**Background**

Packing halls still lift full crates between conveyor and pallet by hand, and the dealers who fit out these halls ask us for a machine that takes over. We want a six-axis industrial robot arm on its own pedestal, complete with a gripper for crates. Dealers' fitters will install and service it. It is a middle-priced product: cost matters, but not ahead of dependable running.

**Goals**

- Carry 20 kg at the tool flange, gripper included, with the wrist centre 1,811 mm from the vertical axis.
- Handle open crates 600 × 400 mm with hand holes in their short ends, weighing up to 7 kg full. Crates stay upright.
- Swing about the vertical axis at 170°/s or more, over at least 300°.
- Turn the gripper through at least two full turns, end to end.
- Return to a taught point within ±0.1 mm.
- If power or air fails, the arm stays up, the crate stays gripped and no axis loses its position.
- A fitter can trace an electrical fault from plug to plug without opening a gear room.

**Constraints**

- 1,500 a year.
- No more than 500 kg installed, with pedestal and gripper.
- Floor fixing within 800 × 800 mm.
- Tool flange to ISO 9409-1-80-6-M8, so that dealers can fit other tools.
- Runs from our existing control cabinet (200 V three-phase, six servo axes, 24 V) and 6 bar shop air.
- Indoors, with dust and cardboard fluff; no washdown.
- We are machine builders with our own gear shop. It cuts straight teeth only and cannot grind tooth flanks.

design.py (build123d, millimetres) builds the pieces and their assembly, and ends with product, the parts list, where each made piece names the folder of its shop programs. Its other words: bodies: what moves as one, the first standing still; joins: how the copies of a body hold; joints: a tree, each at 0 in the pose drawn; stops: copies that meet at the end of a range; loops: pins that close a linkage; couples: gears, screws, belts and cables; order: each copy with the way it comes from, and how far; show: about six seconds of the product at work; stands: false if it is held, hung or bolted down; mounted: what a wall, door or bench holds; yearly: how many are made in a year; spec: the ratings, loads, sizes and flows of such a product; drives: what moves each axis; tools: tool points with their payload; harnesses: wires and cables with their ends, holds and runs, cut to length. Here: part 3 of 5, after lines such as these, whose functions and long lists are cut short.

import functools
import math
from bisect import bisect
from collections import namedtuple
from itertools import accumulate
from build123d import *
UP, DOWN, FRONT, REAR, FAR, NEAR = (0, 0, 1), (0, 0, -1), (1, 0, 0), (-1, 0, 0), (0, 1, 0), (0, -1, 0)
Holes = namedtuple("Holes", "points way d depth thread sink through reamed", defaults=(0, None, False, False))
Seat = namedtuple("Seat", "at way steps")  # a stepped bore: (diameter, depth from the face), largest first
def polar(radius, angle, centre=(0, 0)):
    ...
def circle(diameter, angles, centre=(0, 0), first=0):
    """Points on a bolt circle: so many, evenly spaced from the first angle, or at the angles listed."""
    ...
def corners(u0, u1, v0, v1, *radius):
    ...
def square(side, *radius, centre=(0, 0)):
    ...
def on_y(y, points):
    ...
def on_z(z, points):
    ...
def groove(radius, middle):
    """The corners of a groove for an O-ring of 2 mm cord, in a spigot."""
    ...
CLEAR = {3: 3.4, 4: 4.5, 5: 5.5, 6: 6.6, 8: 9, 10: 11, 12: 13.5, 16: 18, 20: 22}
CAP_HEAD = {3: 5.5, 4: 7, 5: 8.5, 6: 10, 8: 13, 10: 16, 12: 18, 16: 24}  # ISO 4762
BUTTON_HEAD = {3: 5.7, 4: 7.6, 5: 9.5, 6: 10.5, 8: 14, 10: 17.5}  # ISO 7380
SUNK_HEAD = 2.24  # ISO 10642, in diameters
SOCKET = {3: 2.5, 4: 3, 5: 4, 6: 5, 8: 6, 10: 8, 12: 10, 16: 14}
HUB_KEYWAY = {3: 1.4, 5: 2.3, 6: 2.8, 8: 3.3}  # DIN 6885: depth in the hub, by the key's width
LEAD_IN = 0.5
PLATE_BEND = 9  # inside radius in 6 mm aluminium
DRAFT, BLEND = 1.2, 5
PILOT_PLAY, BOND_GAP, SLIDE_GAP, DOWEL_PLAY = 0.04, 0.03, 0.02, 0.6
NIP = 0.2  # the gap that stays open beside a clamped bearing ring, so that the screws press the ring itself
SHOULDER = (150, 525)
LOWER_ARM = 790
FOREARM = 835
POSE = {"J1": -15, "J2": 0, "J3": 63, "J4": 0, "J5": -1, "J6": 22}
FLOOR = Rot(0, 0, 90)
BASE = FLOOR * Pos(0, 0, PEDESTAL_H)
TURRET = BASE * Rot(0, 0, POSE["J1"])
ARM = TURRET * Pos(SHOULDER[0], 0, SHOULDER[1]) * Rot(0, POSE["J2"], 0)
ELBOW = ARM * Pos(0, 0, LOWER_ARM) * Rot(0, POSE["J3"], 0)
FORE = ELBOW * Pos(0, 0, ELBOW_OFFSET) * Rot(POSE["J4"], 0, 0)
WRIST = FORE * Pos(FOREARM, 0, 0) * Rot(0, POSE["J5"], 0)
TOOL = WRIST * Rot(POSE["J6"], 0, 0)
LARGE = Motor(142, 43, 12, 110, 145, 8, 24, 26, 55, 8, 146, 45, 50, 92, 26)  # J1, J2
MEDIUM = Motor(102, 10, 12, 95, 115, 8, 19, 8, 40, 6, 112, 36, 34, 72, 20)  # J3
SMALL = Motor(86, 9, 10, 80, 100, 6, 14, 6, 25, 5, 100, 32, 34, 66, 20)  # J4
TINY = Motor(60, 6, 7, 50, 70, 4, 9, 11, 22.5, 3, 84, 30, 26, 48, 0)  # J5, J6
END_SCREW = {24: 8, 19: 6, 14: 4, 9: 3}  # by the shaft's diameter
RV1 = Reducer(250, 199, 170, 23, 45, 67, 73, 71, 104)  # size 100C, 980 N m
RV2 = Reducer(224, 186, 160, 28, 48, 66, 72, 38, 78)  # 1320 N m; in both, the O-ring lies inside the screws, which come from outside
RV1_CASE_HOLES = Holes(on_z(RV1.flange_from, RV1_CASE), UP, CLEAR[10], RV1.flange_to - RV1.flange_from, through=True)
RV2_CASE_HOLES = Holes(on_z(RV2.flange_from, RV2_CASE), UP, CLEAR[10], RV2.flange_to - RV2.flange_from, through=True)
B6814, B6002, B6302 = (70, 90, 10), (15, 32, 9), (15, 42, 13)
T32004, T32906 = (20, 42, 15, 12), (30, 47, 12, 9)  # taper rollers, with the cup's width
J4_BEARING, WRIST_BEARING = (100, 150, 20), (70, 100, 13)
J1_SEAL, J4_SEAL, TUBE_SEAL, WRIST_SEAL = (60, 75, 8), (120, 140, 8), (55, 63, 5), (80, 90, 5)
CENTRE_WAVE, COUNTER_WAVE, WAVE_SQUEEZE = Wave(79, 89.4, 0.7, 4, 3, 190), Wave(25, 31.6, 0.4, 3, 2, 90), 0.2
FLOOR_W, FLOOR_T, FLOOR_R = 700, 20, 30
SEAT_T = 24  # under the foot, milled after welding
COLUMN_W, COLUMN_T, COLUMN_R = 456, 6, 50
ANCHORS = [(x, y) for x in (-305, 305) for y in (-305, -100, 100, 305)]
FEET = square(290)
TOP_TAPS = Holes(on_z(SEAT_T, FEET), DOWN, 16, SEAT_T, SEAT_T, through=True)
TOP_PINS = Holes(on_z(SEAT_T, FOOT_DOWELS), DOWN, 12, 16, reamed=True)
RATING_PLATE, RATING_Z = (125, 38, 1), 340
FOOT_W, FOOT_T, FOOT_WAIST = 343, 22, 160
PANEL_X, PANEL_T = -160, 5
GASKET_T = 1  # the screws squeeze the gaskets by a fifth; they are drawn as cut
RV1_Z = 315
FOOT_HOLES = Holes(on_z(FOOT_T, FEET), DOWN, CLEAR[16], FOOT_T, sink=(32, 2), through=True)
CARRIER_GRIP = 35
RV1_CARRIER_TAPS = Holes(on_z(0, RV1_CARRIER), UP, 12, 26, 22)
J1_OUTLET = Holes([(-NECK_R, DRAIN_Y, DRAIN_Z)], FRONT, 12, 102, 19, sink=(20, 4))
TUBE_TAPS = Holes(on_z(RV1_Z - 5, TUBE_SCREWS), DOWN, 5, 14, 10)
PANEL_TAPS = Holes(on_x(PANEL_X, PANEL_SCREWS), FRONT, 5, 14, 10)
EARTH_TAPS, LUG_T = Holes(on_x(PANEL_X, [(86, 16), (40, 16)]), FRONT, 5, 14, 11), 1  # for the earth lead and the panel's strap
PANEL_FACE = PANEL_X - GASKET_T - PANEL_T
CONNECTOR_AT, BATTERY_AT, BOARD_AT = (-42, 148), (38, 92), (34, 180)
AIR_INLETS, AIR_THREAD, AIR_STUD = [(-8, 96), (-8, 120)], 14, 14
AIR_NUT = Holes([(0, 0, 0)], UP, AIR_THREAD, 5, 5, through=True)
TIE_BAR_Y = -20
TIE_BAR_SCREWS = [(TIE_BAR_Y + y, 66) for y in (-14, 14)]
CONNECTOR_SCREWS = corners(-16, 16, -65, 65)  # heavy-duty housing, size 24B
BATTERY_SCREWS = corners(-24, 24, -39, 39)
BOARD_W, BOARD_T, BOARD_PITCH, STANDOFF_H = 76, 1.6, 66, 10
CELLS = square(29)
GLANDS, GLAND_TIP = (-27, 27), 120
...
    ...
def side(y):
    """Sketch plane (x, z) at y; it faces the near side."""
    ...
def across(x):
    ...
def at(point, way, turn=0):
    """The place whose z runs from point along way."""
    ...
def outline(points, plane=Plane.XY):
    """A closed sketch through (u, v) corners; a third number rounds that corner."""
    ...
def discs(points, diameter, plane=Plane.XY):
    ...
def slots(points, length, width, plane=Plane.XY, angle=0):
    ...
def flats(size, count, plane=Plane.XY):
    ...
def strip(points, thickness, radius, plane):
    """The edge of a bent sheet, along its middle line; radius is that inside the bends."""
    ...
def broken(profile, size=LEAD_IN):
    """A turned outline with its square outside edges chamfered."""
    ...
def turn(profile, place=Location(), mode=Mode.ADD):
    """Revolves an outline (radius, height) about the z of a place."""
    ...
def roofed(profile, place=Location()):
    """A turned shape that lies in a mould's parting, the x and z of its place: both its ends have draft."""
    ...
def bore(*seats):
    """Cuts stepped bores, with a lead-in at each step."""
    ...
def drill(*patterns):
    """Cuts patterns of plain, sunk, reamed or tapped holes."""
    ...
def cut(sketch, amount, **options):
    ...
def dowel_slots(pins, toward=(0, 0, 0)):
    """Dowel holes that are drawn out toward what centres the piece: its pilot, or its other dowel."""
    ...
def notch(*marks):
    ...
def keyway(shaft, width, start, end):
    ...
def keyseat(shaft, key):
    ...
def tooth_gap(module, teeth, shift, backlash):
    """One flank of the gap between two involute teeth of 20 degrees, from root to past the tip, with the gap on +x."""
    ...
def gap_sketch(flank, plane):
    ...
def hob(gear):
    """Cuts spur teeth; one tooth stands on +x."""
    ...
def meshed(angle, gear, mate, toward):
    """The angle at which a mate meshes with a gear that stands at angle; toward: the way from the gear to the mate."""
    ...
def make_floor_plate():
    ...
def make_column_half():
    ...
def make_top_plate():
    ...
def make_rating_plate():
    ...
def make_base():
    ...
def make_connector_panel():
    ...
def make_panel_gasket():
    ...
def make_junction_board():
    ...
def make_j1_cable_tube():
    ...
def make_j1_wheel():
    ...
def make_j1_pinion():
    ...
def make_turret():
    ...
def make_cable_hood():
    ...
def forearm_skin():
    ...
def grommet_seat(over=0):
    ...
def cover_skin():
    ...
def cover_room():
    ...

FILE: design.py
@functools.cache
def make_wrist_cover():
    with BuildPart() as cover:
        add(cover_skin())
        split(bisect_by=RIM.offset(GASKET_T))
        split(bisect_by=across(COVER_TO), keep=Keep.BOTTOM)
        add(cover_room(), mode=Mode.SUBTRACT)
        drill(RIM_HOLES, PLUG_TAPS)
    return cover.part


def make_cover_gasket():
    with BuildPart() as gasket:
        extrude(make_wrist_cover().faces().filter_by(RIM).sort_by(SortBy.AREA)[-1], GASKET_T, dir=-RIM.z_dir)
    return gasket.part


def make_cover_end_seal():
    with BuildPart() as seal:
        extrude(Face(make_wrist_gear_case().faces().filter_by(Plane.YZ).sort_by(Axis.X)[0].outer_wire()), FOAM_T, dir=REAR)
        cut(outline([(y, low) for y, _, low, _ in COVER_ROOM] + [(y, high) for y, _, _, high in COVER_ROOM[::-1]], across(CASE_X)), -FOAM_T)
    return seal.part


@functools.cache
def case_skin():
    with BuildPart() as skin:
        add(forearm_skin())
        extrude(outline(corners(CASE_X - 4.5, 950, -160, CASE_Y + 4.5)), 100, taper=DRAFT, both=True, mode=Mode.INTERSECT)
    return skin.part


@functools.cache
def make_wrist_gear_case():
    with BuildPart() as case:
        add(case_skin())
        split(bisect_by=side(CASE_Y))
        split(bisect_by=across(CASE_X))
        turn(CASE_DOME, at(RING_ROOM.at, NEAR), Mode.SUBTRACT)
        bore(RING_ROOM)
        bore(CASE_GLAND, *PINION_SEATS)
        drill(CASE_HOLES, CASE_PIN_HOLE, SPUR_TAPS, FILL_TAP, CASE_VENT, DRAIN_TAP)
        dowel_slots(CASE_PIN_SLOT, *CASE_PIN_HOLE.points)
    return case.part


def make_spur_housing():
    with BuildPart() as housing:
        extrude(outline(SPUR_HOUSING, across(WRIST_MOTOR_X)), SPUR_END - WRIST_MOTOR_X)
        cut(outline(SPUR_STEP, across(FLANGE_END)), SPUR_END - FLANGE_END)
        bore(*MOTOR_SEATS, *SPUR_ROOMS)
        drill(SPUR_HOLES, WRIST_MOTOR_TAPS)
    return housing.part


def make_bearing_keeper():
    with BuildPart() as keeper:
        turn(broken(KEEPER, 0.3))
    return keeper.part


def make_inner_spacer():
    with BuildPart() as spacer:
        turn(broken(INNER_SPACER, 0.3))
    return spacer.part


def make_outer_spacer():
    with BuildPart() as spacer:
        turn(broken(OUTER_SPACER, 0.3))
    return spacer.part


def make_wrist_pinion():
    with BuildPart() as pinion:
        turn(broken(WRIST_PINION_BLANK))
        keyway(TINY.shaft, TINY.key, WRIST_PINION.start, WRIST_PINION.end)
        hob(WRIST_PINION)
    return pinion.part


def make_wrist_wheel():
    with BuildPart() as wheel:
        turn(broken(WRIST_WHEEL_BLANK))
        keyway(WHEEL_BORE, PINION_KEY[0], 0, WRIST_WHEEL_BLANK[-1][1])
        hob(WRIST_WHEEL)
    return wheel.part


# ---- Wrist
@functools.cache
def wrist_skin():
    with BuildPart() as skin:
        add(roofed([(0, WRIST_BACK - 1.5), (WRIST_R + 1, WRIST_BACK - 1.5, 5), (WRIST_R + 1, WRIST_FRONT + 3.5), (0, WRIST_FRONT + 3.5)], at((0, 0, 0), FRONT)))
        add(roofed([(0, WRIST_BACK - 1), (WRIST_R, WRIST_BACK - 1, 5), (WRIST_R, WRIST_SIDE + 3.5), (0, WRIST_SIDE + 3.5)], at((0, 0, 0), NEAR)))
        turn(TORQUE_BOSS, Pos(TORQUE_KNEE[0], 0, 0))
        fillet(skin.edges(Select.NEW), TORQUE_BOSS_BLEND)
    return skin.part


def make_wrist_housing():
    with BuildPart() as housing:
        add(wrist_skin())
        split(bisect_by=across(WRIST_FRONT), keep=Keep.BOTTOM)
        split(bisect_by=side(-WRIST_SIDE), keep=Keep.BOTTOM)
        bore(J5_BORE, J6_BORE)
        drill(HUB_TAPS, J6_RETAINER_TAPS, WRIST_VENT, TORQUE_TAP)
    return housing.part


def make_j5_hub():
    with BuildPart() as hub:
        turn(broken(J5_HUB))
        notch(HUB_MARK)
        drill(HUB_HOLES, RING_TAPS)
    return hub.part


def make_j5_retainer():
    with BuildPart() as retainer:
        turn(J5_RETAINER)
        drill(J5_RETAINER_HOLES)
    return retainer.part


def make_cross_shaft():
    with BuildPart() as shaft:
        turn(broken(CROSS_SHAFT))
        drill(CROSS_HOLES, CROSS_PIN_HOLES, CROSS_TAPS, CROSS_PINS)
    return shaft.part


def make_cross_spacer():
    with BuildPart() as spacer:
        turn(broken(CROSS_SPACER, 0.3))
    return spacer.part


def make_j6_retainer():
    with BuildPart() as retainer:
        turn(broken(J6_RETAINER))
        notch(J6_MARK)
        drill(J6_RETAINER_HOLES)
    return retainer.part


def make_tool_flange():
    with BuildPart() as flange:
        turn(broken(FLANGE))
        notch(FLANGE_MARK)
        drill(FLANGE_HOLES, FLANGE_PIN_HOLES, FLANGE_TAPS, FLANGE_PIN)
    return flange.part


# ---- Gripper
def make_gripper_adapter():
    with BuildPart() as adapter:
        turn(broken(ADAPTER))
        drill(ADAPTER_HOLES, ADAPTER_TAPS, UNION_PIN)
        dowel_slots(ADAPTER_PIN)
    return adapter.part


def make_hose_arm():
    face = across(SWIVEL_X[1])
    with BuildPart() as arm:
        extrude(outline(HOSE_ARM, face), HOSE_ARM_T)
        extrude(discs([(0, 0)], SWIVEL_D, face), HOSE_ARM_T)
        extrude(discs([INLET_AT], INLET_D, face), HOSE_ARM_T)
        for centre in ((0, 0), (INLET_AT[0] + INLET_D / 2, INLET_AT[1])):
            fillet(arm.edges().filter_by(Axis.X).sort_by_distance((SWIVEL_X[1], centre[0], centre[1] + 1))[:2], 12)
        cut(discs([(0, 0)], UNION_D + 4, face), HOSE_ARM_T)
        cut(slots([(0, FORK_Z)], TORQUE_D + 6, TORQUE_D + 0.4, face, 90), HOSE_ARM_T)
        drill(HOSE_ARM_HOLES)
    return arm.part


def make_torque_rod():
    with BuildPart() as rod:
        with BuildLine(Plane.XZ) as path:
            FilletPolyline(*TORQUE_ROD, radius=TORQUE_R)
        sweep(discs([(TORQUE_KNEE[0], 0)], TORQUE_D, level(TORQUE_FOOT)), path.line)
        chamfer(rod.faces().filter_by(GeomType.PLANE).edges(), LEAD_IN)
    return rod.part


def make_beam_plate():
    face, thickness = across(UNION_END), BEAM_X - UNION_END
    with BuildPart() as plate:
        extrude(outline(BEAM_PLATE, face), thickness)
        cut(discs([(0, 0)], UNION_SPIGOT + 0.5, face), thickness)
        cut(discs(UNION_SCREWS, CLEAR[6], face), thickness)
        cut(discs(UNION_DOWEL, UNION_PIN.d + 1, face), thickness)
    return plate.part


def make_gripper_beam():
    with BuildPart() as beam:
        extrude(outline(BEAM, across(BEAM_X)), BEAM_T)
        bore(BEAM_PILOT)
        drill(BEAM_HOLES, BEAM_PIN, CORNER_HOLES, CYLINDER_HOLES, CENTRE_TAPS)
    return beam.part


def make_side_guard():
    web = side(GUARD_Y)
    with BuildPart() as guard:
        extrude(strip(GUARD, GUARD_T, GUARD_T, level(-GUARD_L / 2)), GUARD_L)
        cut(outline(GUARD_WINDOW, web), GUARD_T)
        cut(discs(GUARD_SCREWS + VALVE_SCREWS, CLEAR[5], web), GUARD_T)
        cut(discs(circle(9, 2, LEAD_TIE), 4, web), GUARD_T)
        cut(discs(EDGE_SCREWS, CLEAR[6], side(GUARD_LIP)), GUARD_T, both=True)
    return guard.part


def make_centre_plate():
    y, z = -(BEAM_W + GUARD_T) / 2, CENTRE_L / 2
    with BuildPart() as plate:
        extrude(strip([(y - 14, -z), (y, -z), (y, z), (y - 14, z)], GUARD_T, GUARD_T, across(BEAM_X)), CENTRE_END - BEAM_X)
        cut(discs(CENTRE_SCREWS + WING_SCREWS, CLEAR[5], side(y)), GUARD_T, both=True)
        cut(slots([(264, 0)], 116, 14, side(y)), GUARD_T, both=True)
    return plate.part


def make_edge_bar():
    face = side(-BEAM_W / 2)
    with BuildPart() as bar:
        extrude(outline(EDGE_BAR, face), -BAR_T)
        cut(discs(EDGE_SCREWS, CLEAR[6], face), -BAR_T)
        drill(WING_TAPS)
    return bar.part


def make_jaw():
    with BuildPart() as jaw:
        extrude(outline(JAW_EDGE + [(x, -y, *radius) for x, y, *radius in JAW_EDGE[::-1]], level(JAW_Z)), JAW_T)
        extrude(strip(HOOK, JAW_T, PLATE_BEND, side(HOOK_W / 2)), HOOK_W)
        cut(discs(JAW_SCREWS, CLEAR[8], level(JAW_Z)), JAW_T)
    return jaw.part


# ---- Cable brackets
def make_base_tie_bar():
    with BuildPart() as bar:
        extrude(strip(TIE_BAR, TIE_T, TIE_T, side(TIE_BAR_Y)), 24, both=True)
        cut(discs(TIE_BAR_SCREWS, CLEAR[4], across(TIE_BAR[0][0])), TIE_T, both=True)
        cut(slots([(TIE_BAR_Y + y, BASE_TIE_Z) for y in (-14, 14)], 10, 4, across(TIE_BAR[-1][0]), 90), TIE_T, both=True)
    return bar.part


def make_turret_tie_post():
    x, y, z = REAR_PAD_TAPS.points[-1]
    with BuildPart() as post:
        extrude(strip(TIE_POST, TIE_T, TIE_T, side(y + 15)), 30)
        cut(discs([(x, y)], CLEAR[8], level(z)), TIE_T)
        cut(slots([(y, POST_TIE_Z - 11), (y, POST_TIE_Z + 11)], 10, 4, across(TIE_POST[-1][0])), TIE_T, both=True)
    return post.part


def make_sleeve_stay():
    with BuildPart() as stay:
        extrude(strip(SLEEVE_STAY_FOOT, BRACKET_T, BRACKET_T, side(SLEEVE_STAY[0][0])), SLEEVE_STAY[0][0] - SLEEVE_STAY[-1][0])
        extrude(outline(SLEEVE_STAY, across(SLEEVE_STAY_FOOT[-1][0] - BRACKET_T / 2)), BRACKET_T)
        cut(discs(HOOD_SCREWS[:2], CLEAR[6], level(J1_MOTOR_Z + HOOD_T)), BRACKET_T)
    return stay.part


def make_elbow_tie_angle():
    with BuildPart() as angle:
        extrude(strip(TIE_ANGLE, TIE_T, TIE_T, side(-18)), 44)
        cut(discs(ANGLE_SCREWS, CLEAR[6], across(BEARING_FACE)), TIE_T)
        cut(slots([(278, -40), (314, -40)], 10, 4, level(116), 90), 4)
    return angle.part


def make_plug_bracket():
    low, high = PLUG_BRACKET_Z
    with BuildPart() as bracket:
        extrude(strip(PLUG_BRACKET, TIE_T, TIE_T, level(low)), high - low)
        cut(discs(PLUG_SCREWS, CLEAR[5], side(PLUG_BRACKET[0][1])), TIE_T, both=True)
        for points, nut in ((SERVO_PLUGS, SERVO_NUT), (ENCODER_PLUGS, AIR_NUT)):
            cut(discs(points, nut.d + 0.5, across(PLUG_FACE)), -TIE_T)
    return bracket.part


def make_hose_bracket():
    with BuildPart() as bracket:
        extrude(strip(BAND, BAND_T, BAND_T, across(BAND_X[0])), BAND_X[1] - BAND_X[0])
        cut(discs(BAND_SCREWS, CLEAR[5], side(BAND[0][0])), BAND_T, both=True)
        cut(discs([HOLDER_AT], CLEAR[6], side(BAND[-1][0])), BAND_T, both=True)
    return bracket.part


def make_socket_bracket():
    face = across(SOCKET_FACE)
    with BuildPart() as bracket:
        extrude(strip(SOCKET_BRACKET, BAND_T, BAND_T, level(88)), 34)
        cut(discs(SOCKET_SCREWS, CLEAR[5], side(CHEEK_Y[0])), -BAND_T)
        cut(discs([EE_SOCKET_AT], 19, face), BAND_T)
        cut(discs(AIR_OUTLETS, AIR_THREAD + 0.5, face), BAND_T)
        cut(discs(square(20, centre=EE_SOCKET_AT), CLEAR[3], face), BAND_T)
    return bracket.part


def make_hose_anchor():
    with BuildPart() as anchor:
        extrude(outline(HOSE_ANCHOR, side(ANCHOR_Y)), STAY_T)
        cut(discs(SOCKET_SCREWS, CLEAR[5], side(ANCHOR_Y)), STAY_T)
        cut(discs(moved(CONDUIT_SCREWS, CONDUIT_AT), CLEAR[6], side(ANCHOR_Y)), STAY_T)
    return anchor.part


def make_hose_stay():
    (ramp, seat), half = STAY_SLOPES, STAY_W / 2
    low, high = -BEND_LEG, BEND_LEG - STAY_LEGS[0]
    with BuildPart() as stay:
        extrude(strip([(STAY_KNEE[0], -10), STAY_KNEE, polar(BEND_LEG, ramp, STAY_KNEE)], STAY_T, PLATE_BEND, across(STAY_X - half)), STAY_W)
        extrude(outline([(-half, low), (half, low), (STAY_SHIFT + half, high), (STAY_SHIFT - half, high)], STAY_RAMP), STAY_T / 2, both=True)
        extrude(strip([polar(-BEND_LEG, ramp, STAY_NECK), STAY_NECK, polar(BEND_LEG, seat, STAY_NECK)], STAY_T, PLATE_BEND, across(STAY_X + STAY_SHIFT - half)), STAY_W)
        extrude(outline(corners(-31, 31, -STAY_LEGS[1], low, 8), STAY_SEAT), STAY_T / 2, both=True)
        cut(discs([(x, z) for x, _, z in STAY_TAPS.points], CLEAR[6], side(STAY_Y)), -STAY_T)
        cut(discs(CONDUIT_SCREWS, CLEAR[6], Plane(STAY_CLAMP)), -STAY_T)
        rows = [(share * STAY_SHIFT + x, low + share * (high - low)) for share in (0.2, 0.5, 0.8) for x in (-9, 9)]
        cut(slots(rows, 36, 6, STAY_RAMP, math.degrees(math.atan2(high - low, STAY_SHIFT))), STAY_T, both=True)
    return stay.part


# ---- Bought parts
@functools.cache
def make_screw(kind, size, length):
    r = size / 2
    if kind == "ISO4762":
        rim, top = CAP_HEAD[size] / 2, size
        head = [(r, 0), (rim, 0), (rim, 0.9 * top), (0.88 * rim, top)]
    elif kind == "ISO7380":
        rim, top = BUTTON_HEAD[size] / 2, 0.55 * size
        head = [(r, 0), (rim, 0), (rim, 0.15 * top), (0.9 * rim, 0.4 * top), (0.48 * rim, top)]
    elif kind == "ISO10642":
        rim, top = SUNK_HEAD * r, 0
        head = [(r, r - rim), (rim, 0)]
    else:
        head, top = [(r, 0)], 0
    with BuildPart() as screw:
        turn([(0, -length), (r - 0.5, -length), (r, 0.5 - length), *head, (0, top)])
        cut(flats(SOCKET[size] * {"ISO4762": 1, "ISO4026": 0.65}.get(kind, 0.8), 6, level(top)), -0.45 * size)
    return screw.part


@functools.cache
def make_washer(bore_d, outside, thickness):
    with BuildPart() as washer:
        turn(corners(bore_d / 2, outside / 2, 0, thickness))
    return washer.part


@functools.cache
def make_pin(diameter, length):
    with BuildPart() as pin:
        turn(broken(corners(0, diameter / 2, 0, length)))
    return pin.part


def make_nut(size, width, height):
    with BuildPart() as nut:
        extrude(flats(width, 6), height)
        cut(discs([(0, 0)], size), height)
    return nut.part


def make_key(shaft, key):
    width, length, middle = key
    with BuildPart() as feather:
        extrude(slots([(0, middle)], length, width, across(shaft / 2 - 0.6 * width), 90), width)
    return feather.part


@functools.cache
def make_o_ring(bore_d):
    with BuildPart() as ring:
        Torus(bore_d / 2 + 1, 1)
    return ring.part


@functools.cache
def make_lip_seal(size):
    lip, rim, width = size[0] / 2, size[1] / 2, size[2]
    with BuildPart() as seal:
        turn([(lip + 0.6, 0), (rim, 0), (rim, width), (rim - 1.4, width), (rim - 1.4, 1.5), (lip + 1.6, 1.5), (lip + 1.6, width - 1), (lip, width - 1), (lip, width - 2)])
    return seal.part


def make_wave_spring(spring):
    rise, count = (spring.height + WAVE_SQUEEZE - spring.strip) / 2, 8 * spring.waves
    rims = [Edge.make_spline([(x, y, rise * (1 - math.cos(k * math.pi / 4))) for k, (x, y) in enumerate(circle(size, count))], periodic=True) for size in spring[:2]]
    with BuildPart() as washer:
        add(Solid.extrude(Face.make_surface_from_curves(*rims), (0, 0, spring.strip)))
    return washer.part


@functools.cache
def make_bearing_ring(size, outer):
    """Either ring of a bearing; balls and crossed rollers are drawn as a ridge on the inner one."""
    inside, outside, width = size[0] / 2, size[1] / 2, size[2]
    race = inside + 0.32 * (outside - inside) + 0.04 * outer
    edge = outside if outer else inside
    ridge = [(race, 0.2 * width), (race + 0.3 * (outside - inside), width / 2), (race, 0.8 * width)]
    with BuildPart() as ring:
        turn([(edge, 0), (race, 0), *ridge, (race, width), (edge, width)])
    return ring.part


@functools.cache
def make_taper_ring(size, outer):
    """The cup, or the cone with its rollers, whose large end is at the origin."""
    inside, outside, width, cup = size[0] / 2, size[1] / 2, *size[2:]
    large = outside - 0.2 * (outside - inside) + 0.04 * outer
    race = [(large, width - cup), (large - cup / 4, width)]
    with BuildPart() as ring:
        turn([*race, (outside, width), (outside, width - cup)] if outer else [(inside, 0), (large, 0), *race, (inside, width)])
    return ring.part


def journal(motor):
    return motor.shaft / 2 + (3 if motor.shaft > 10 else 1.5)


def power_socket(motor):
    """The mouth of a motor's power socket, and the way out of it."""
    if motor.plug:
        return (motor.frame / 2 + 16, 0, -motor.stator - motor.brake / 2), FRONT
    return (10, -10, -motor.stator - motor.brake - motor.cap), DOWN


def encoder_socket(motor):
    back = -motor.stator - motor.brake - motor.cap
    return ((motor.cap_d / 2 + 12, 0, back + 12), FRONT) if motor.plug else ((7, 5, back), DOWN)


def flute(motor):
    """Cuts the way for the flange screws along a body that is wider than their circle allows."""
    if motor.circle - motor.frame < CAP_HEAD[motor.screw]:
        cut(discs(circle(motor.circle, 4, first=45), CAP_HEAD[motor.screw] + 1, level(-motor.flange)), -motor.stator - motor.brake - motor.cap)


@functools.cache
def make_stator(motor):
    pilot, shaft, gap = (motor.pilot - PILOT_PLAY) / 2, journal(motor) + 0.03, 0.26 * motor.frame + 0.5
    with BuildPart() as stator:
        extrude(outline(square(motor.frame, motor.corner)), -motor.flange)
        extrude(flats(motor.frame - 1, 8), -motor.stator)
        turn([(0, 0), (pilot, 0), *groove(pilot, 3), (pilot, 5.5), (0, 5.5)])
        turn([(0, 6), (shaft, 6), (shaft, -16), (gap, -16), (gap, 8 - motor.stator), (shaft, 8 - motor.stator), (shaft, -motor.stator), (0, -motor.stator)], mode=Mode.SUBTRACT)
        cut(discs(circle(motor.circle, 4, first=45), CLEAR[motor.screw]), -motor.flange)
        flute(motor)
    return stator.part

@functools.cache
def make_rotor(motor):
    end, shaft, drum, back = motor.shaft / 2, journal(motor), 0.26 * motor.frame, -motor.stator
    with BuildPart() as rotor:
        turn([(0, motor.reach), (end - LEAD_IN, motor.reach), (end, motor.reach - LEAD_IN), (end, motor.shoulder), (shaft, motor.shoulder), (shaft, -16.1), (drum, -16.1), (drum, back + 8.1), (shaft, back + 8.1),
              (shaft, back - 4), (drum, back - 4), (drum, back - 8), (4, back - 8), (4, back - motor.brake - 12), (0, back - motor.brake - 12)])
        length = motor.reach - motor.shoulder - 3
        extrude(slots([(0, motor.shoulder + 1.5 + length / 2)], length, motor.key, across(0), 90), end + HUB_KEYWAY[motor.key] - 0.2)
        drill(end_tap(motor))
    return rotor.part


def end_tap(motor):
    size = END_SCREW[motor.shaft]
    return Holes([(0, 0, motor.reach)], DOWN, size, 3.5 * size, 3 * size)


@functools.cache
def make_brake(motor):
    back, disc = -motor.stator, 0.26 * motor.frame + 1
    with BuildPart() as brake:
        extrude(flats(motor.frame - 3, 8, level(back)), -motor.brake)
        if motor.plug:
            x, _, z = power_socket(motor)[0]
            extrude(discs([(0, z)], motor.plug, across(x)), -20)
        turn([(0, back), (disc, back), (disc, back - 8.2), (4.5, back - 8.2), (4.5, back - motor.brake), (0, back - motor.brake)], mode=Mode.SUBTRACT)
        flute(motor)
    return brake.part


@functools.cache
def make_encoder(motor):
    back = -motor.stator - motor.brake
    with BuildPart() as cap:
        extrude(flats(motor.frame - 3, 8, level(back)), -0.26 * motor.cap, taper=20)
        extrude(flats(motor.cap_d, 8, level(back)), -motor.cap, taper=5)
        fillet(cap.edges().group_by(Axis.Z)[0], 3)
        if motor.plug:
            x, _, z = encoder_socket(motor)[0]
            extrude(discs([(0, z)], 16, across(x)), -20)
        cut(discs([(0, 0)], 0.6 * motor.cap_d, level(back)), -14)
        flute(motor)
    return cap.part


def make_reducer_case(unit, holes):
    spigot, inside, rim = (unit.spigot - PILOT_PLAY) / 2, unit.carrier / 2 + 0.03, unit.d / 2
    with BuildPart() as case:
        turn([(inside, 8), (spigot, 8), (spigot, unit.flange_from), (rim, unit.flange_from), (rim, unit.flange_to), (spigot, unit.flange_to), *groove(spigot, unit.flange_to + 5), (spigot, unit.case_to), (inside, unit.case_to),
              (inside, unit.flange_to), (inside - 6, unit.flange_to), (inside - 6, unit.flange_from), (inside, unit.flange_from)])
        drill(holes)
    return case.part


def make_reducer_carrier(unit, holes, bearing=None):
    rim, hole, seal = (unit.carrier - PILOT_PLAY) / 2, unit.bore / 2, unit.ring / 2
    with BuildPart() as carrier:
        turn([(hole, 0), (seal - 0.4, 0), (seal - 0.4, 1.5), (seal + 2.4, 1.5), (seal + 2.4, 0), (rim - LEAD_IN, 0), (rim, LEAD_IN), (rim, unit.flange_from - 0.05), (rim - 6, unit.flange_from - 0.05),
              (rim - 6, unit.flange_to + 0.05), (rim, unit.flange_to + 0.05), (rim, unit.case_to), (rim - 5, unit.case_to), (rim - 5, unit.length), (hole, unit.length)])
        if bearing:
            bore(Seat((0, 0, unit.length), DOWN, ((bearing[1] + BOND_GAP, bearing[2]), (bearing[1] - 8, bearing[2] + 2))))
        drill(holes)
    return carrier.part


def make_centre_gear():
    shelf = J1_WHEEL_Z - RV1_Z
    with BuildPart() as sleeve:
        turn([(31.5, 45), (35.01, 45), (35.01, RV1.length), (38, RV1.length), (38, shelf - 8), (52, shelf - 8), (52, shelf), (35.01, shelf), (35.01, 119), (31.5, 119)])
        drill(SLEEVE_TAPS)
    return sleeve.part


def make_input_gear(motor, unit, length):
    socket, sleeve, hole = motor.shaft / 2, unit.bore / 2 - 1, CLEAR[END_SCREW[motor.shaft]] / 2
    with BuildPart() as gear:
        turn([(socket, motor.shoulder), (sleeve, motor.shoulder), (sleeve, length), (hole, length), (hole, motor.reach + 1), (socket, motor.reach + 1)])
        keyway(motor.shaft, motor.key, motor.shoulder, motor.reach)
    return gear.part


def make_hypoid_pinion(shank, diameter, start, end):
    tail, step, seat = PINION_TAP.points[0][2], CONES[0] + 0.5, T32004[0] / 2 + 0.005
    with BuildPart() as pinion:
        turn([(0, tail), (WHEEL_BORE / 2, tail), (WHEEL_BORE / 2, step), (seat, step), (seat, CONES[1]), (12.5, CONES[1]), (12.5, CONES[1] + 3), (shank / 2, CONES[1] + 4), (shank / 2, start - (shank - diameter) - 1),
              (diameter / 2, start), (diameter / 2 - 0.5, end), (0, end)])
        keyseat(WHEEL_BORE, PINION_KEY)
        drill(PINION_TAP)
    return pinion.part


def make_j5_hypoid_ring():
    web = HUB_END + WEB_T
    with BuildPart() as ring:
        turn([(23, HUB_END + NIP), (35.01, HUB_END + NIP), (35.01, J5_RACE[1]), (39, J5_RACE[1]), (39, 86), (45, 86), (45, 93), (59, 93), (59, 103), (46, 103), (42, 98), (42, web), (23, web)])
        drill(Holes(on_z(web, RING_SCREWS), DOWN, CLEAR[5], WEB_T, sink=(11.2, 0), through=True))
    return ring.part


def make_j6_hypoid_ring():
    web = CROSS_END + WEB_T
    with BuildPart() as ring:
        turn([(0, CROSS_END + NIP), (15.02, CROSS_END + NIP), (15.02, CROSS_CONES[1]), (19, CROSS_CONES[1]), (19, 96), (40, 96), (40, 107), (30, 107), (27, web), (0, web)])
        drill(Holes(on_z(web, CROSS_SCREWS), DOWN, CLEAR[6], WEB_T, through=True))
        dowel_slots(CROSS_PINS._replace(way=UP, depth=WEB_T))
    return ring.part


def make_mitre_gear():
    """The cones' apex is the origin. The crown is turned off at the pitch circle, to pass the J6 bearing's shoulder."""
    pitch, lean = MITRE.module * MITRE.teeth / 2, math.sqrt(0.5)
    toe = 1 - MITRE_FACE * lean / pitch
    tip, root = ((pitch + h * lean, pitch - h * lean) for h in (MITRE.module, -1.6 * MITRE.module))
    flank = [(x - pitch / lean, y + 0.03) for x, y in tooth_gap(MITRE.module, MITRE.teeth / lean, 0, MITRE.backlash)]
    with BuildPart() as gear:
        turn([(27.5, MITRE.start), (root[0] * toe, MITRE.start), (tip[0] * toe, tip[1] * toe), (pitch, pitch * tip[1] / tip[0]), (pitch, pitch), root, (39, 50), (39, MITRE.end), (27.5, MITRE.end)])
        drill(MITRE_TAPS)
        dowel_slots(MITRE_PINS)
        gap = loft([gap_sketch([(x * k, y * k) for x, y in flank], Plane((pitch * k, 0, pitch * k), (1, 0, -1), (1, 0, 1))) for k in (toe - 0.02, 1.02)], mode=Mode.PRIVATE)
        add([Rot(0, 0, (k + 0.5) * 360 / MITRE.teeth) * gap for k in range(MITRE.teeth)], mode=Mode.SUBTRACT, clean=False)
    return gear.part


def make_cable_grommet():
    """Sealant fills the gaps between the wires in it. Its slit is not drawn"""
    with BuildPart() as grommet:
        extrude(grommet_seat(GROMMET_SQUEEZE), GROMMET[1])
        cut(discs([GROMMET_AT[1:]], GROMMET_BORE, across(GROMMET_AT[0])), GROMMET[0], both=True)
    return grommet.part


def make_buffer(diameter, height, stud):
    size, tip = stud
    with BuildPart() as buffer:
        turn([(0, tip), (size / 2, tip), (size / 2, 0), (diameter / 2, 0), (diameter / 2, height, 3), (0, height)])
    return buffer.part


def make_connector_housing():
    with BuildPart() as housing:
        extrude(outline(corners(-21.5, 21.5, -70, 70, 4)), 4)
        extrude(outline(corners(-21, 21, -60, 60, 6)), 28)
        extrude(outline(corners(-17, 17, -55, 55, 3)), -12)
        cut(discs(CONNECTOR_SCREWS, CLEAR[4]), 4)
    return housing.part


def make_connector_hood():
    with BuildPart() as hood:
        extrude(outline(corners(-21, 21, -60, 60, 6), level(28)), 66, taper=1.5)
        chamfer(hood.edges().group_by(Axis.Z)[-1], 3)
        for y in GLANDS:
            extrude(flats(30, 6, Plane((0, y, 93))), 13)
        extrude(discs([(0, y) for y in GLANDS], 26, level(106)), GLAND_TIP - 106, taper=8)
    return hood.part


def make_connector_lever():
    with BuildPart() as lever:
        extrude(outline(LEVER, across(0)), 22.5, both=True)
        cut(outline(corners(-21, 21, 30, 71)), 50)
    return lever.part


def make_battery_case():
    with BuildPart() as case:
        extrude(outline(corners(-34, 34, -44, 44, 4)), 3)
        extrude(outline(square(64, 4)), -50)
        cut(discs(CELLS, 26.4, level(3)), -50)
        cut(discs(BATTERY_SCREWS, CLEAR[4]), 3)
        drill(LID_TAP)
    return case.part


def make_battery_lid():
    with BuildPart() as lid:
        extrude(outline(square(66, 5), level(3)), 5)
        cut(discs([(0, 0)], CLEAR[4]), 8)
    return lid.part


def make_standoff():
    with BuildPart() as standoff:
        extrude(flats(5.5, 6), STANDOFF_H)
        extrude(discs([(0, 0)], 3), -PANEL_T)
        drill(STANDOFF_TAP)
    return standoff.part


def make_air_fitting():
    with BuildPart() as fitting:
        extrude(flats(17, 6), 18)
        extrude(discs([(0, 0)], AIR_THREAD), -AIR_STUD)
        cut(discs([(0, 0)], 6), 18, both=True)
    return fitting.part


def make_coupling(thread, width, nose):
    """A feed-through with a socket at either end."""
    with BuildPart() as coupling:
        extrude(flats(width, 6), 5)
        extrude(discs([(0, 0)], nose), COUPLING_NOSE)
        extrude(discs([(0, 0)], thread), -COUPLING_STUD)
    return coupling.part


def make_conduit_clamp():
    with BuildPart() as clamp:
        extrude(outline([(-27, 0), (27, 0), (27, 2 * CONDUIT_RISE, 10), (-27, 2 * CONDUIT_RISE, 10)], across(0)), 12, both=True)
        cut(discs([(0, CONDUIT_RISE)], CONDUIT_D, across(0)), 12, both=True)
        drill(CONDUIT_TAPS)
    return clamp.part


def make_tool_socket():
    with BuildPart() as socket:
        extrude(outline(square(26, 3)), 4)
        extrude(discs([(0, 0)], 18, level(-10)), 30)
        drill(EE_TAPS)
    return socket.part


def make_holder(bundle, rise, stand):
    """A clip round a bundle that runs along x, on a foot with a threaded insert."""
    with BuildPart() as holder:
        extrude(outline(corners(-10, 10, -9, max(rise, 9))), 14)
        extrude(discs([(rise, stand)], bundle + 10, across(-10)), 20)
        cut(discs([(rise, stand)], bundle, across(-10)), 20)
        drill(HOLDER_TAP)
    return holder.part


def make_cylinder_body(piston, stroke):
    high, wide, long = CYLINDER
    top = BEAM_X + BEAM_T
    with BuildPart() as body:
        extrude(outline(corners(top, top + high, -wide / 2, wide / 2, 3), level(CYLINDER_Z)), long)
        cut(discs(RODS, 16.1, level(CYLINDER_Z + 10)), long)
        cut(discs([(ROD_X, 0)], piston, level(CYLINDER_Z + 10)), stroke + 14)
        drill(CYLINDER_TAPS, HOLDING_TAPS, SWITCH_TAPS, *FLANK_TAPS)
    return body.part


def make_cylinder_yoke(piston):
    high, wide, _ = CYLINDER
    top = BEAM_X + BEAM_T
    with BuildPart() as yoke:
        extrude(outline(corners(top + 2, top + high - 2, 2 - wide / 2, wide / 2 - 2, 3), level(JAW_Z)), -12)
        extrude(discs(RODS, 16, level(CYLINDER_Z + 14)), JAW_Z - CYLINDER_Z - 20)
        extrude(discs([(ROD_X, 0)], piston - 0.1, level(CYLINDER_Z + 10)), 14)
        drill(YOKE_TAPS)
    return yoke.part


def make_holding_valve():
    with BuildPart() as valve:
        extrude(outline(HOLDING_VALVE, level(CYLINDER_Z)), -HOLDING_T)
        cut(discs(HOLDING_SCREWS, CLEAR[4], level(CYLINDER_Z)), -HOLDING_T)
    return valve.part


def make_jaw_switch():
    with BuildPart() as switch:
        extrude(slots([SWITCH_AT], SWITCH_L, 12, across(SWITCH_X), 90), SWITCH_T)
        cut(discs(SWITCH_SCREWS, CLEAR[3], across(SWITCH_X)), SWITCH_T)
    return switch.part


def make_valve_box():
    with BuildPart() as box:
        extrude(outline(corners(*VALVE_BOX, 2), side(GUARD_Y - GUARD_T)), BEAM_W / 2 + GUARD_Y - GUARD_T)
        chamfer(box.edges().group_by(Axis.Y)[0], 1)
        drill(VALVE_TAPS)
    return box.part


def make_wing_screw():
    with BuildPart() as screw:
        turn([(0, WING_STUD[1]), (WING_STUD[0] / 2, WING_STUD[1]), (WING_STUD[0] / 2, 0), (5, 0), (4, 6.5), (0, 6.5)])
        extrude(outline([(-4, 1), (4, 1), (14, 6, 3), (11, 14, 3), (0, 5), (-11, 14, 3), (-14, 6, 3)], across(0)), 1.2, both=True)
    return screw.part


def make_union_shaft():
    rim, neck, spigot, (start, end) = (UNION_D - PILOT_PLAY) / 2, (UNION_NECK - SLIDE_GAP) / 2, (UNION_SPIGOT - PILOT_PLAY) / 2, SWIVEL_X
    with BuildPart() as shaft:
        turn(broken([(0, UNION_X), (rim, UNION_X), (rim, start - 0.1), (neck, start - 0.1), (neck, end + 0.1), (rim, end + 0.1), (rim, UNION_END), (spigot, UNION_END), (spigot, SPIGOT_END), (0, SPIGOT_END)]))
        turn(broken(corners(0, UNION_PIN.d / 2, UNION_X - 5, SPIGOT_END)), Pos(*UNION_DOWEL[0]))
        cut(discs(UNION_SCREWS, CLEAR[6], level(UNION_X)), UNION_END - UNION_X)
    return shaft.part


def make_union_ring():
    with BuildPart() as ring:
        turn(broken(corners(UNION_NECK / 2, SWIVEL_D / 2, *SWIVEL_X)), at((0, 0, 0), FRONT))
        extrude(flats(24, 6, Plane(SWIVEL_PORT)), -24)
        drill(SWIVEL_TAPS)
    return ring.part


def make_hose_inlet():
    with BuildPart() as inlet:
        turn([(0, 0), (INLET_D / 2 - 1, 0), (INLET_D / 2 - 1, 40, 8), (0, 40)], Rot(0, 0, 90))
        extrude(flats(34, 6, Plane(INLET_MOUTH)), -36)
        extrude(flats(24, 6, Plane(INLET_GLAND)), -24)
        drill(INLET_TAPS)
    return inlet.part


# ---- Where the drives lie. Each place has its z along the shaft.
PANEL_OUT = {name: BASE * at((PANEL_FACE, *point), REAR) for name, point in (("connector", CONNECTOR_AT), ("battery", BATTERY_AT))}
STANDOFFS = [BASE * at((x + PANEL_T, y, z), FRONT) for x, y, z in STANDOFF_TAPS.points]
BOARD = BASE * at((PANEL_FACE + PANEL_T + STANDOFF_H, *BOARD_AT), FRONT)
REDUCERS = [BASE * Pos(0, 0, RV1_Z), ARM * at((0, RV2_Y, 0), FAR), ELBOW * at((0, RV3_Y, 0), NEAR)]  # the carriers
CASES = [TURRET * Pos(0, 0, RV1_Z), TURRET * at((SHOULDER[0], RV2_Y, SHOULDER[1]), FAR), ARM * at((0, RV3_Y, LOWER_ARM), NEAR)]
MOTOR_SIZES = [LARGE, LARGE, MEDIUM, SMALL, TINY, TINY]
MOTORS = [TURRET * at((*J1_MOTOR_AT, J1_MOTOR_Z), DOWN, 180), TURRET * at((SHOULDER[0], J2_MOTOR_Y, SHOULDER[1]), NEAR, -45), ELBOW * at((0, J3_MOTOR_Y, 0), NEAR, 90),
          ELBOW * at((J4_MOTOR_X, *J4_MOTOR_AT), FRONT), *(FORE * at((WRIST_MOTOR_X, *point), FRONT, angle) for point, angle in zip(WRIST_MOTORS, (0, 90)))]
COUNTER_TURN = meshed(POSE["J4"], J4_RING, J4_COUNTER, COUNTER_ANGLE)
ROTOR_TURNS = [-meshed(0, J1_WHEEL, J1_PINION, 90), 0, 0, meshed(COUNTER_TURN, J4_WHEEL, J4_PINION, J4_MOTOR_ANGLE),
               *(meshed(0, WRIST_WHEEL, WRIST_PINION, math.degrees(math.atan2(m[1] - p[1], m[0] - p[0]))) for m, p in zip(WRIST_MOTORS, HYPOID_PINIONS))]
ROTORS = [place * Rot(0, 0, angle) for place, angle in zip(MOTORS, ROTOR_TURNS)]
COUNTER = ELBOW * at((0, *COUNTER_AT), FRONT, COUNTER_TURN)
J4_FIXED, J4_TURNING = ELBOW * at((0, *J4_AT), FRONT), FORE * at((0, 0, 0), FRONT)
HYPOIDS = [FORE * at((0, *point), FRONT) for point in HYPOID_PINIONS]
J5_FIXED, J5_TURNING = FORE * at((FOREARM, 0, 0), NEAR), WRIST * at((0, 0, 0), NEAR)
CROSS = J5_TURNING * Rot(0, 0, 180 / MITRE.teeth - POSE["J6"])
J6_FIXED, J6_TURNING = WRIST * at((0, 0, 0), FRONT), TOOL * at((0, 0, 0), FRONT)
ENDS = [TOOL, TOOL * Rot(180, 0, 0)]
SLEEVE_PLATES = [ARM * Pos(x, ARM_FACE, z) * Rot(0, angle, 0) for x, z, angle in zip(CLAMP_X, CLAMP_Z, (0, 180))]
TOOL_SOCKET = ELBOW * at((SOCKET_FACE, *EE_SOCKET_AT), REAR)
AIR_PANELS = [(BASE, PANEL_FACE, AIR_INLETS, PANEL_T), (ELBOW, SOCKET_FACE, AIR_OUTLETS, BAND_T)]
AIR_FITTINGS, AIR_NUTS = ([frame * at((x + sheet * (way == FRONT), *point), way) for frame, x, points, sheet in AIR_PANELS for point in points] for way in (REAR, FRONT))
HOSE_GUIDE = ELBOW * at(*on_y(BAND[-1][0] + BAND_T / 2, [HOLDER_AT]), FAR, 180)
LID_CLIP = ELBOW * at(*on_y(ELBOW_FAR + 2, [LID_CLIP_AT]), FAR)
CLIP = ELBOW * at(CLIP_TAP.points[0], FAR)
SERVO_COUPLINGS, ENCODER_COUPLINGS = ([ELBOW * at((PLUG_FACE, *point), FRONT) for point in points] for points in (SERVO_PLUGS, ENCODER_PLUGS))
CONDUIT_CLAMPS = [ELBOW * at(*on_y(ANCHOR_Y, [CONDUIT_AT]), FAR), FORE * STAY_CLAMP]
INLET = WRIST * at((SWIVEL_X[1], *INLET_AT), REAR, -INLET_TURN)
J2_PLATES = [ARM * at((0, PLATE_Y, 0), NEAR, angle) for angle in (0, 180)]
SPRINGS = [J4_TURNING * Rot(0, 0, angle) * at((SPRING_R, -SPRING_FITTED / 2, J4_RING.end), FAR) for angle in SPRING_ANGLES]


def along(place, z):
    return place * Pos(0, 0, z)


def facing_back(place, z):
    return along(place, z) * Rot(180, 0, 0)


def pinned(depth, *seats):
    """The places of dowels that stand so far out of their holes."""
    return [frame * along(at(point, holes.way), -depth) for frame, holes in seats for point in holes.points]


BEARINGS = {
    B6814: [along(TURRET, z) for z in (RV1_Z + RV1.length - B6814[2], J1_WHEEL_Z + J1_WHEEL_BLANK[-1][1])],
    B6302: [along(COUNTER, J4_SPACER[-1][1])],
    B6002: [along(COUNTER, GEAR_FACE - B6002[2])],
    J4_BEARING: [along(J4_FIXED, J4_RACE[0])],
    T32004: [end for place in HYPOIDS for end in (along(place, CONES[0]), facing_back(place, CONES[1]))],
    T32906: [along(CROSS, CROSS_CONES[0]), facing_back(CROSS, CROSS_CONES[1])],
    WRIST_BEARING: [along(J5_FIXED, J5_RACE[0]), along(J6_FIXED, J6_RACE[0])],
}

# ---- Screws: the places of the tapped piece, its holes, the thickness that is gripped, length, kind
# All get medium thread locker, and the plugs thread sealant; those of the reducers, gears and bearings are class 12.9.
Screws = namedtuple("Screws", "places holes grip length kind", defaults=("ISO4762",))
BUTTON, SUNK, GRUB = "ISO7380", "ISO10642", "ISO4026"
SCREWS = {
    "Base bolt": Screws([along(BASE, -SEAT_T)], TOP_TAPS, 23, 45),
    "Panel screw": Screws([BASE], PANEL_TAPS, PANEL_T + GASKET_T, 14),
    "Earth screw": Screws([BASE], EARTH_TAPS, LUG_T, 10),
    "Strap screw": Screws([BASE], STRAP_TAP, LUG_T, 6),
    "Frame earth screw": Screws([BASE], FRAME_TAP, LUG_T, 6),
    "Connector screw": Screws([BASE], CONNECTOR_TAPS, 4, 8),
    "Battery case screw": Screws([BASE], BATTERY_TAPS, 3, 8),
    "Battery lid screw": Screws([PANEL_OUT["battery"]], LID_TAP, 5, 16),
    "Board screw": Screws(STANDOFFS, STANDOFF_TAP, BOARD_T, 6),
    "Tie bar screw": Screws([BASE], TIE_BAR_TAPS, TIE_T, 8, BUTTON),
    "Cable tube screw": Screws([BASE], TUBE_TAPS, 4.8, 12, SUNK),
    "J1 carrier screw": Screws(REDUCERS[:1], RV1_CARRIER_TAPS, CARRIER_GRIP, 55),
    "J1 wheel screw": Screws(CASES[:1], SLEEVE_TAPS, 13, 20),
    "J1 case screw": Screws([TURRET], J1_CASE_TAPS, RV1_CASE_HOLES.depth, 40),
    "Table screw": Screws([TURRET], TABLE_TAPS, -TABLE_TAPS.sink[1], 12, BUTTON),
    "J1 pinion screw": Screws(ROTORS[:1], end_tap(LARGE), 4, 20),
    "J1 motor screw": Screws([TURRET], J1_MOTOR_TAPS, LARGE.flange, 25),
    "Hood screw": Screws([TURRET], HOOD_TAPS._replace(points=HOOD_TAPS.points[:2]), HOOD_T + BRACKET_T, 14),
    "Hood foot screw": Screws([TURRET], HOOD_TAPS._replace(points=HOOD_TAPS.points[2:]), HOOD_T, 12),
    "J1 grease plug": Screws([TURRET], J1_GREASE, 0, 10, GRUB),
    "J1 outlet plug": Screws([BASE], J1_OUTLET, -J1_OUTLET.sink[1], 12, GRUB),
    "J2 grease plug": Screws([TURRET], J2_GREASE, 0, 10, GRUB),
    "J2 outlet plug": Screws([ARM], J2_OUTLET, 0, 10, GRUB),
    "J3 grease plug": Screws([ELBOW], J3_GREASE, 0, 10, GRUB),
    "J3 vent plug": Screws([ARM], J3_VENT, 0, 10, GRUB),
    "J4 grease plug": Screws([ELBOW], J4_GREASE, 0, 10, GRUB),
    "Setting plug": Screws([ELBOW], SETTING_PORT, 0, 10, GRUB),
    "Tie post screw": Screws([TURRET], REAR_PAD_TAPS._replace(points=REAR_PAD_TAPS.points[-1:]), TIE_T, 16),
    "J2 case screw": Screws([TURRET], J2_CASE_TAPS, 20, 35),
    "J2 input screw": Screws(ROTORS[1:2], end_tap(LARGE), 15, 35),
    "J2 motor screw": Screws([TURRET], J2_MOTOR_TAPS, LARGE.flange, 25),
    "J2 carrier screw": Screws(REDUCERS[1:2], RV2_CARRIER_TAPS, ARM_HOLES.depth + J2_PLATE_T, 40),
    "Hub cap screw": Screws([ARM], CAP_TAPS, CAP_T, 16, BUTTON),
    "Sleeve plate screw": Screws([ARM], CLAMP_TAPS, 2, 16, BUTTON),
    "J3 case screw": Screws([ARM], J3_CASE_TAPS, 16, 30),
    "J3 carrier screw": Screws(REDUCERS[2:], RV3_CARRIER_TAPS, ELBOW_HOLES.depth + J3_PLATE[2], 45),
    "J3 input screw": Screws(ROTORS[2:3], end_tap(MEDIUM), 55, 70),
    "J3 motor screw": Screws([ELBOW], J3_MOTOR_TAPS, MEDIUM.flange, 30),
    "Elbow lid screw": Screws([ELBOW], LID_TAPS, 2, 10, BUTTON),
    "Lid clip screw": Screws([LID_CLIP], HOLDER_TAP, 2, 10, BUTTON),

    "Clip stud": Screws([ELBOW], CLIP_TAP, 10, 20, GRUB),
    "Plug bracket screw": Screws([ELBOW], PLUG_BRACKET_TAPS, TIE_T, 12, BUTTON),
    "Bracket screw": Screws([ELBOW], BRACKET_TAPS._replace(points=BRACKET_TAPS.points[:2]), BAND_T, 12),
    "Hose anchor screw": Screws([ELBOW], BRACKET_TAPS._replace(points=BRACKET_TAPS.points[2:]), BAND_T + STAY_T, 20),
    "Conduit clamp screw": Screws(CONDUIT_CLAMPS[:1], CONDUIT_TAPS, STAY_T, 16, BUTTON),
    "Tie angle screw": Screws([ELBOW], ANGLE_TAPS, TIE_T, 12, BUTTON),
    "Tool socket screw": Screws([TOOL_SOCKET], EE_TAPS, BAND_T, 8),
    "Elbow holder screw": Screws([HOSE_GUIDE], HOLDER_TAP, BAND_T, 12, BUTTON),
    "Gear cover screw": Screws([ELBOW], COVER_TAPS, 12, 20),
    "J4 motor screw": Screws([ELBOW], J4_MOTOR_TAPS, SMALL.flange, 20),
    "J4 pinion screw": Screws(ROTORS[3:4], end_tap(SMALL), J4_PINION.end - J4_MOTOR_X - SMALL.reach, 45),
    "J4 retainer screw": Screws([ELBOW], J4_RETAINER_TAPS, 10, 20),
    "Spindle screw": Screws([FORE], FOREARM_TAPS, SPINDLE_HOLES.depth + RING_HOLES.depth, 75),
    "Cover screw": Screws([FORE], RIM_TAPS, 7, 16),
    "Cover plug": Screws([FORE], PLUG_TAPS, 0, 8, GRUB),
    "Gear case screw": Screws([FORE], CASE_TAPS, CASE_GRIP, 30),
    "Spur housing screw": Screws([FORE], SPUR_TAPS, SPUR_GRIP, 30),
    "Wrist fill plug": Screws([FORE], FILL_TAP, 0, 8, GRUB),
    "Gear case vent plug": Screws([FORE], CASE_VENT, 0, 8, GRUB),
    "Wrist drain plug": Screws([FORE], DRAIN_TAP, 0, 8, GRUB),
    "Wrist vent plug": Screws([WRIST], WRIST_VENT, 0, 8, GRUB),
    "Wrist motor screw": Screws([FORE], WRIST_MOTOR_TAPS, TINY.flange, 14),
    "Wrist pinion screw": Screws(ROTORS[4:], end_tap(TINY), 1.5, 8),
    "Wrist wheel screw": Screws(HYPOIDS, PINION_TAP, 2.5, 16, BUTTON),
    "Stay screw": Screws([FORE], STAY_TAPS, STAY_T, 16),
    "Stay holder screw": Screws(CONDUIT_CLAMPS[1:], CONDUIT_TAPS, STAY_T, 16, BUTTON),
    "J5 retainer screw": Screws([FORE], J5_RETAINER_TAPS, 4 + NIP, 12, BUTTON),
    "J5 ring screw": Screws([J5_TURNING], RING_TAPS, WEB_T, 16, SUNK),
    "J5 hub screw": Screws([WRIST], HUB_TAPS, 7, 16, SUNK),
    "Cross shaft screw": Screws([CROSS], MITRE_TAPS, 5, 16),
    "J6 ring screw": Screws([CROSS], CROSS_TAPS, WEB_T, 16),
    "J6 retainer screw": Screws([WRIST], J6_RETAINER_TAPS, 6.5, 16),
    "Flange screw": Screws([J6_TURNING], MITRE_TAPS, 29, 40),
    "Adapter screw": Screws([J6_TURNING], FLANGE_TAPS, ADAPTER_GRIP, 25),
    "Hose arm screw": Screws([WRIST], SWIVEL_TAPS, HOSE_ARM_T, 16, SUNK),
    "Beam screw": Screws([J6_TURNING], ADAPTER_TAPS, BEAM_X + BEAM_T - UNION_X, 90),
    "Cylinder screw": Screws(ENDS, CYLINDER_TAPS, BEAM_T, 20, SUNK),
    "Jaw screw": Screws(ENDS, YOKE_TAPS, JAW_T, 16, BUTTON),
    "Holding valve screw": Screws(ENDS, HOLDING_TAPS, HOLDING_T, 25),
    "Switch screw": Screws(ENDS, SWITCH_TAPS, SWITCH_T, 12, BUTTON),
    "Guard screw": Screws(ENDS, GUARD_TAPS, GUARD_T, 10, BUTTON),
    "Centre plate screw": Screws([TOOL], CENTRE_TAPS, GUARD_T, 10, BUTTON),
    "Edge screw": Screws([TOOL], EDGE_NUTS, BAR_T + GUARD_T, 14),
    "Valve box screw": Screws([TOOL], VALVE_TAPS, GUARD_T, 12, BUTTON),
    "Inlet screw": Screws([INLET], INLET_TAPS, HOSE_ARM_T, 16, SUNK),
}


def screws(name):
    places, holes, grip, length, kind = SCREWS[name]
    out = -Vector(holes.way)
    return placed(make_screw(kind, holes.d, length), [place * at(Vector(point) + out * grip, tuple(out)) for place in places for point in holes.points])


def placed(piece, places):
    return [place * piece for place in places]


def rings(size, outer):
    return placed((make_taper_ring if size in (T32004, T32906) else make_bearing_ring)(size, outer), BEARINGS[size])


if __name__ == "__main__":
    assembly = Compound(children=[
        FLOOR * make_floor_plate(),  # Floor plate-1
        *placed(make_column_half(), [along(FLOOR, FLOOR_T) * Rot(0, 0, angle) for angle in (0, 180)]),  # Column half
        along(BASE, -SEAT_T) * make_top_plate(),  # Top plate-1
        FLOOR * at((0, -COLUMN_W / 2, RATING_Z), NEAR) * make_rating_plate(),  # Rating plate-1
        *placed(make_pin(20, 70), [FLOOR * Pos(*point) for point in ANCHORS]),  # Anchor stud
        *placed(make_washer(21, 37, 3), [FLOOR * Pos(*point, FLOOR_T) for point in ANCHORS]),  # Anchor washer
        *placed(make_nut(20, 30, 18), [FLOOR * Pos(*point, FLOOR_T + 3) for point in ANCHORS]),  # Anchor nut
        BASE * make_base(),  # Base-1
        *placed(make_pin(TOP_PINS.d, 24), pinned(10, (along(BASE, -SEAT_T), TOP_PINS))),  # Base dowel
        *placed(make_washer(17, 30, 3), [BASE * Pos(*point, FOOT_T - FOOT_HOLES.sink[1]) for point in FEET]),  # Base washer
        BASE * make_panel_gasket(),  # Panel gasket-1
        BASE * make_connector_panel(),  # Connector panel-1
        PANEL_OUT["connector"] * make_connector_housing(),  # Connector housing-1
        PANEL_OUT["connector"] * make_connector_hood(),  # Connector hood-1
        *placed(make_connector_lever(), [PANEL_OUT["connector"] * Rot(0, 0, angle) for angle in (0, 180)]),  # Connector lever
        PANEL_OUT["battery"] * make_battery_case(),  # Battery case-1
        *placed(make_pin(26, 50), [PANEL_OUT["battery"] * Pos(*point, -47) for point in CELLS]),  # Cell
        PANEL_OUT["battery"] * make_battery_lid(),  # Battery lid-1
        *placed(make_air_fitting(), AIR_FITTINGS),  # Air fitting
        *placed(make_nut(AIR_THREAD, 17, AIR_NUT.depth), AIR_NUTS + [facing_back(place, -TIE_T) for place in ENCODER_COUPLINGS]),  # Bulkhead nut
        *placed(make_standoff(), STANDOFFS),  # Standoff
        BOARD * make_junction_board(),  # Junction board-1
        BASE * make_base_tie_bar(),  # Base tie bar-1
        BASE * make_j1_cable_tube(),  # J1 cable tube-1
        along(BASE, TUBE_RING_Z) * make_o_ring(J1_SEAL[0] - 3),  # Tube O ring-1
        REDUCERS[0] * make_reducer_carrier(RV1, RV1_CARRIER_TAPS, B6814),  # J1 reducer carrier-1
        CASES[0] * make_reducer_case(RV1, RV1_CASE_HOLES),  # J1 reducer case-1
        along(REDUCERS[0], 0.75) * make_o_ring(RV1.ring),  # J1 carrier O ring-1
        along(CASES[0], RV1.flange_to + 5) * make_o_ring(RV1.spigot - 3),  # J1 case O ring-1
        CASES[0] * make_centre_gear(),  # J1 centre gear-1
        *rings(B6814, False),  # Centre bearing inner
        *rings(B6814, True),  # Centre bearing outer
        along(BEARINGS[B6814][1], B6814[2] - WAVE_SQUEEZE) * make_wave_spring(CENTRE_WAVE),  # Centre wave spring-1
        along(TURRET, J1_WHEEL_Z) * make_j1_wheel(),  # J1 wheel-1
        TURRET * make_turret(),  # Turret-1
        facing_back(TURRET, SKIRT_Z + J1_SEAT.steps[4][1]) * make_lip_seal(J1_SEAL),  # J1 lip seal-1
        TURRET * at(STOP_TAP.points[0], DOWN) * make_buffer(STOP_D, STOP_H, STOP_STUD),  # J1 stop bolt-1
        along(ROTORS[0], LARGE.shoulder) * make_j1_pinion(),  # J1 pinion-1
        along(ROTORS[0], LARGE.shoulder + J1_PINION.end) * make_washer(8.4, 32, 3),  # J1 pinion washer-1
        *placed(make_stator(LARGE), MOTORS[:2]),  # Main motor stator
        *placed(make_rotor(LARGE), ROTORS[:2]),  # Main motor rotor
        *placed(make_brake(LARGE), MOTORS[:2]),  # Main motor brake
        *placed(make_encoder(LARGE), MOTORS[:2]),  # Main motor encoder
        *placed(make_o_ring(LARGE.pilot - 3), [along(place, 3) for place in MOTORS[:2]]),  # Main motor O ring
        TURRET * make_cable_hood(),  # Cable hood-1
        TURRET * make_sleeve_stay(),  # Sleeve stay-1
        TURRET * make_turret_tie_post(),  # Turret tie post-1
        *placed(make_buffer(BUFFER_D, BUFFER_H, BUFFER_STUD), [frame * at(point, NEAR) for frame, holes in ((TURRET, J2_BUFFER_TAPS), (ELBOW, J3_BUFFER_TAPS)) for point in holes.points]),  # Buffer
        CASES[1] * make_reducer_case(RV2, RV2_CASE_HOLES),  # J2 reducer case-1
        REDUCERS[1] * make_reducer_carrier(RV2, RV2_CARRIER_TAPS),  # J2 reducer carrier-1
        along(REDUCERS[1], 0.75) * make_o_ring(RV2.ring),  # J2 carrier O ring-1
        along(CASES[1], RV2.flange_to + 5) * make_o_ring(RV2.spigot - 3),  # J2 case O ring-1
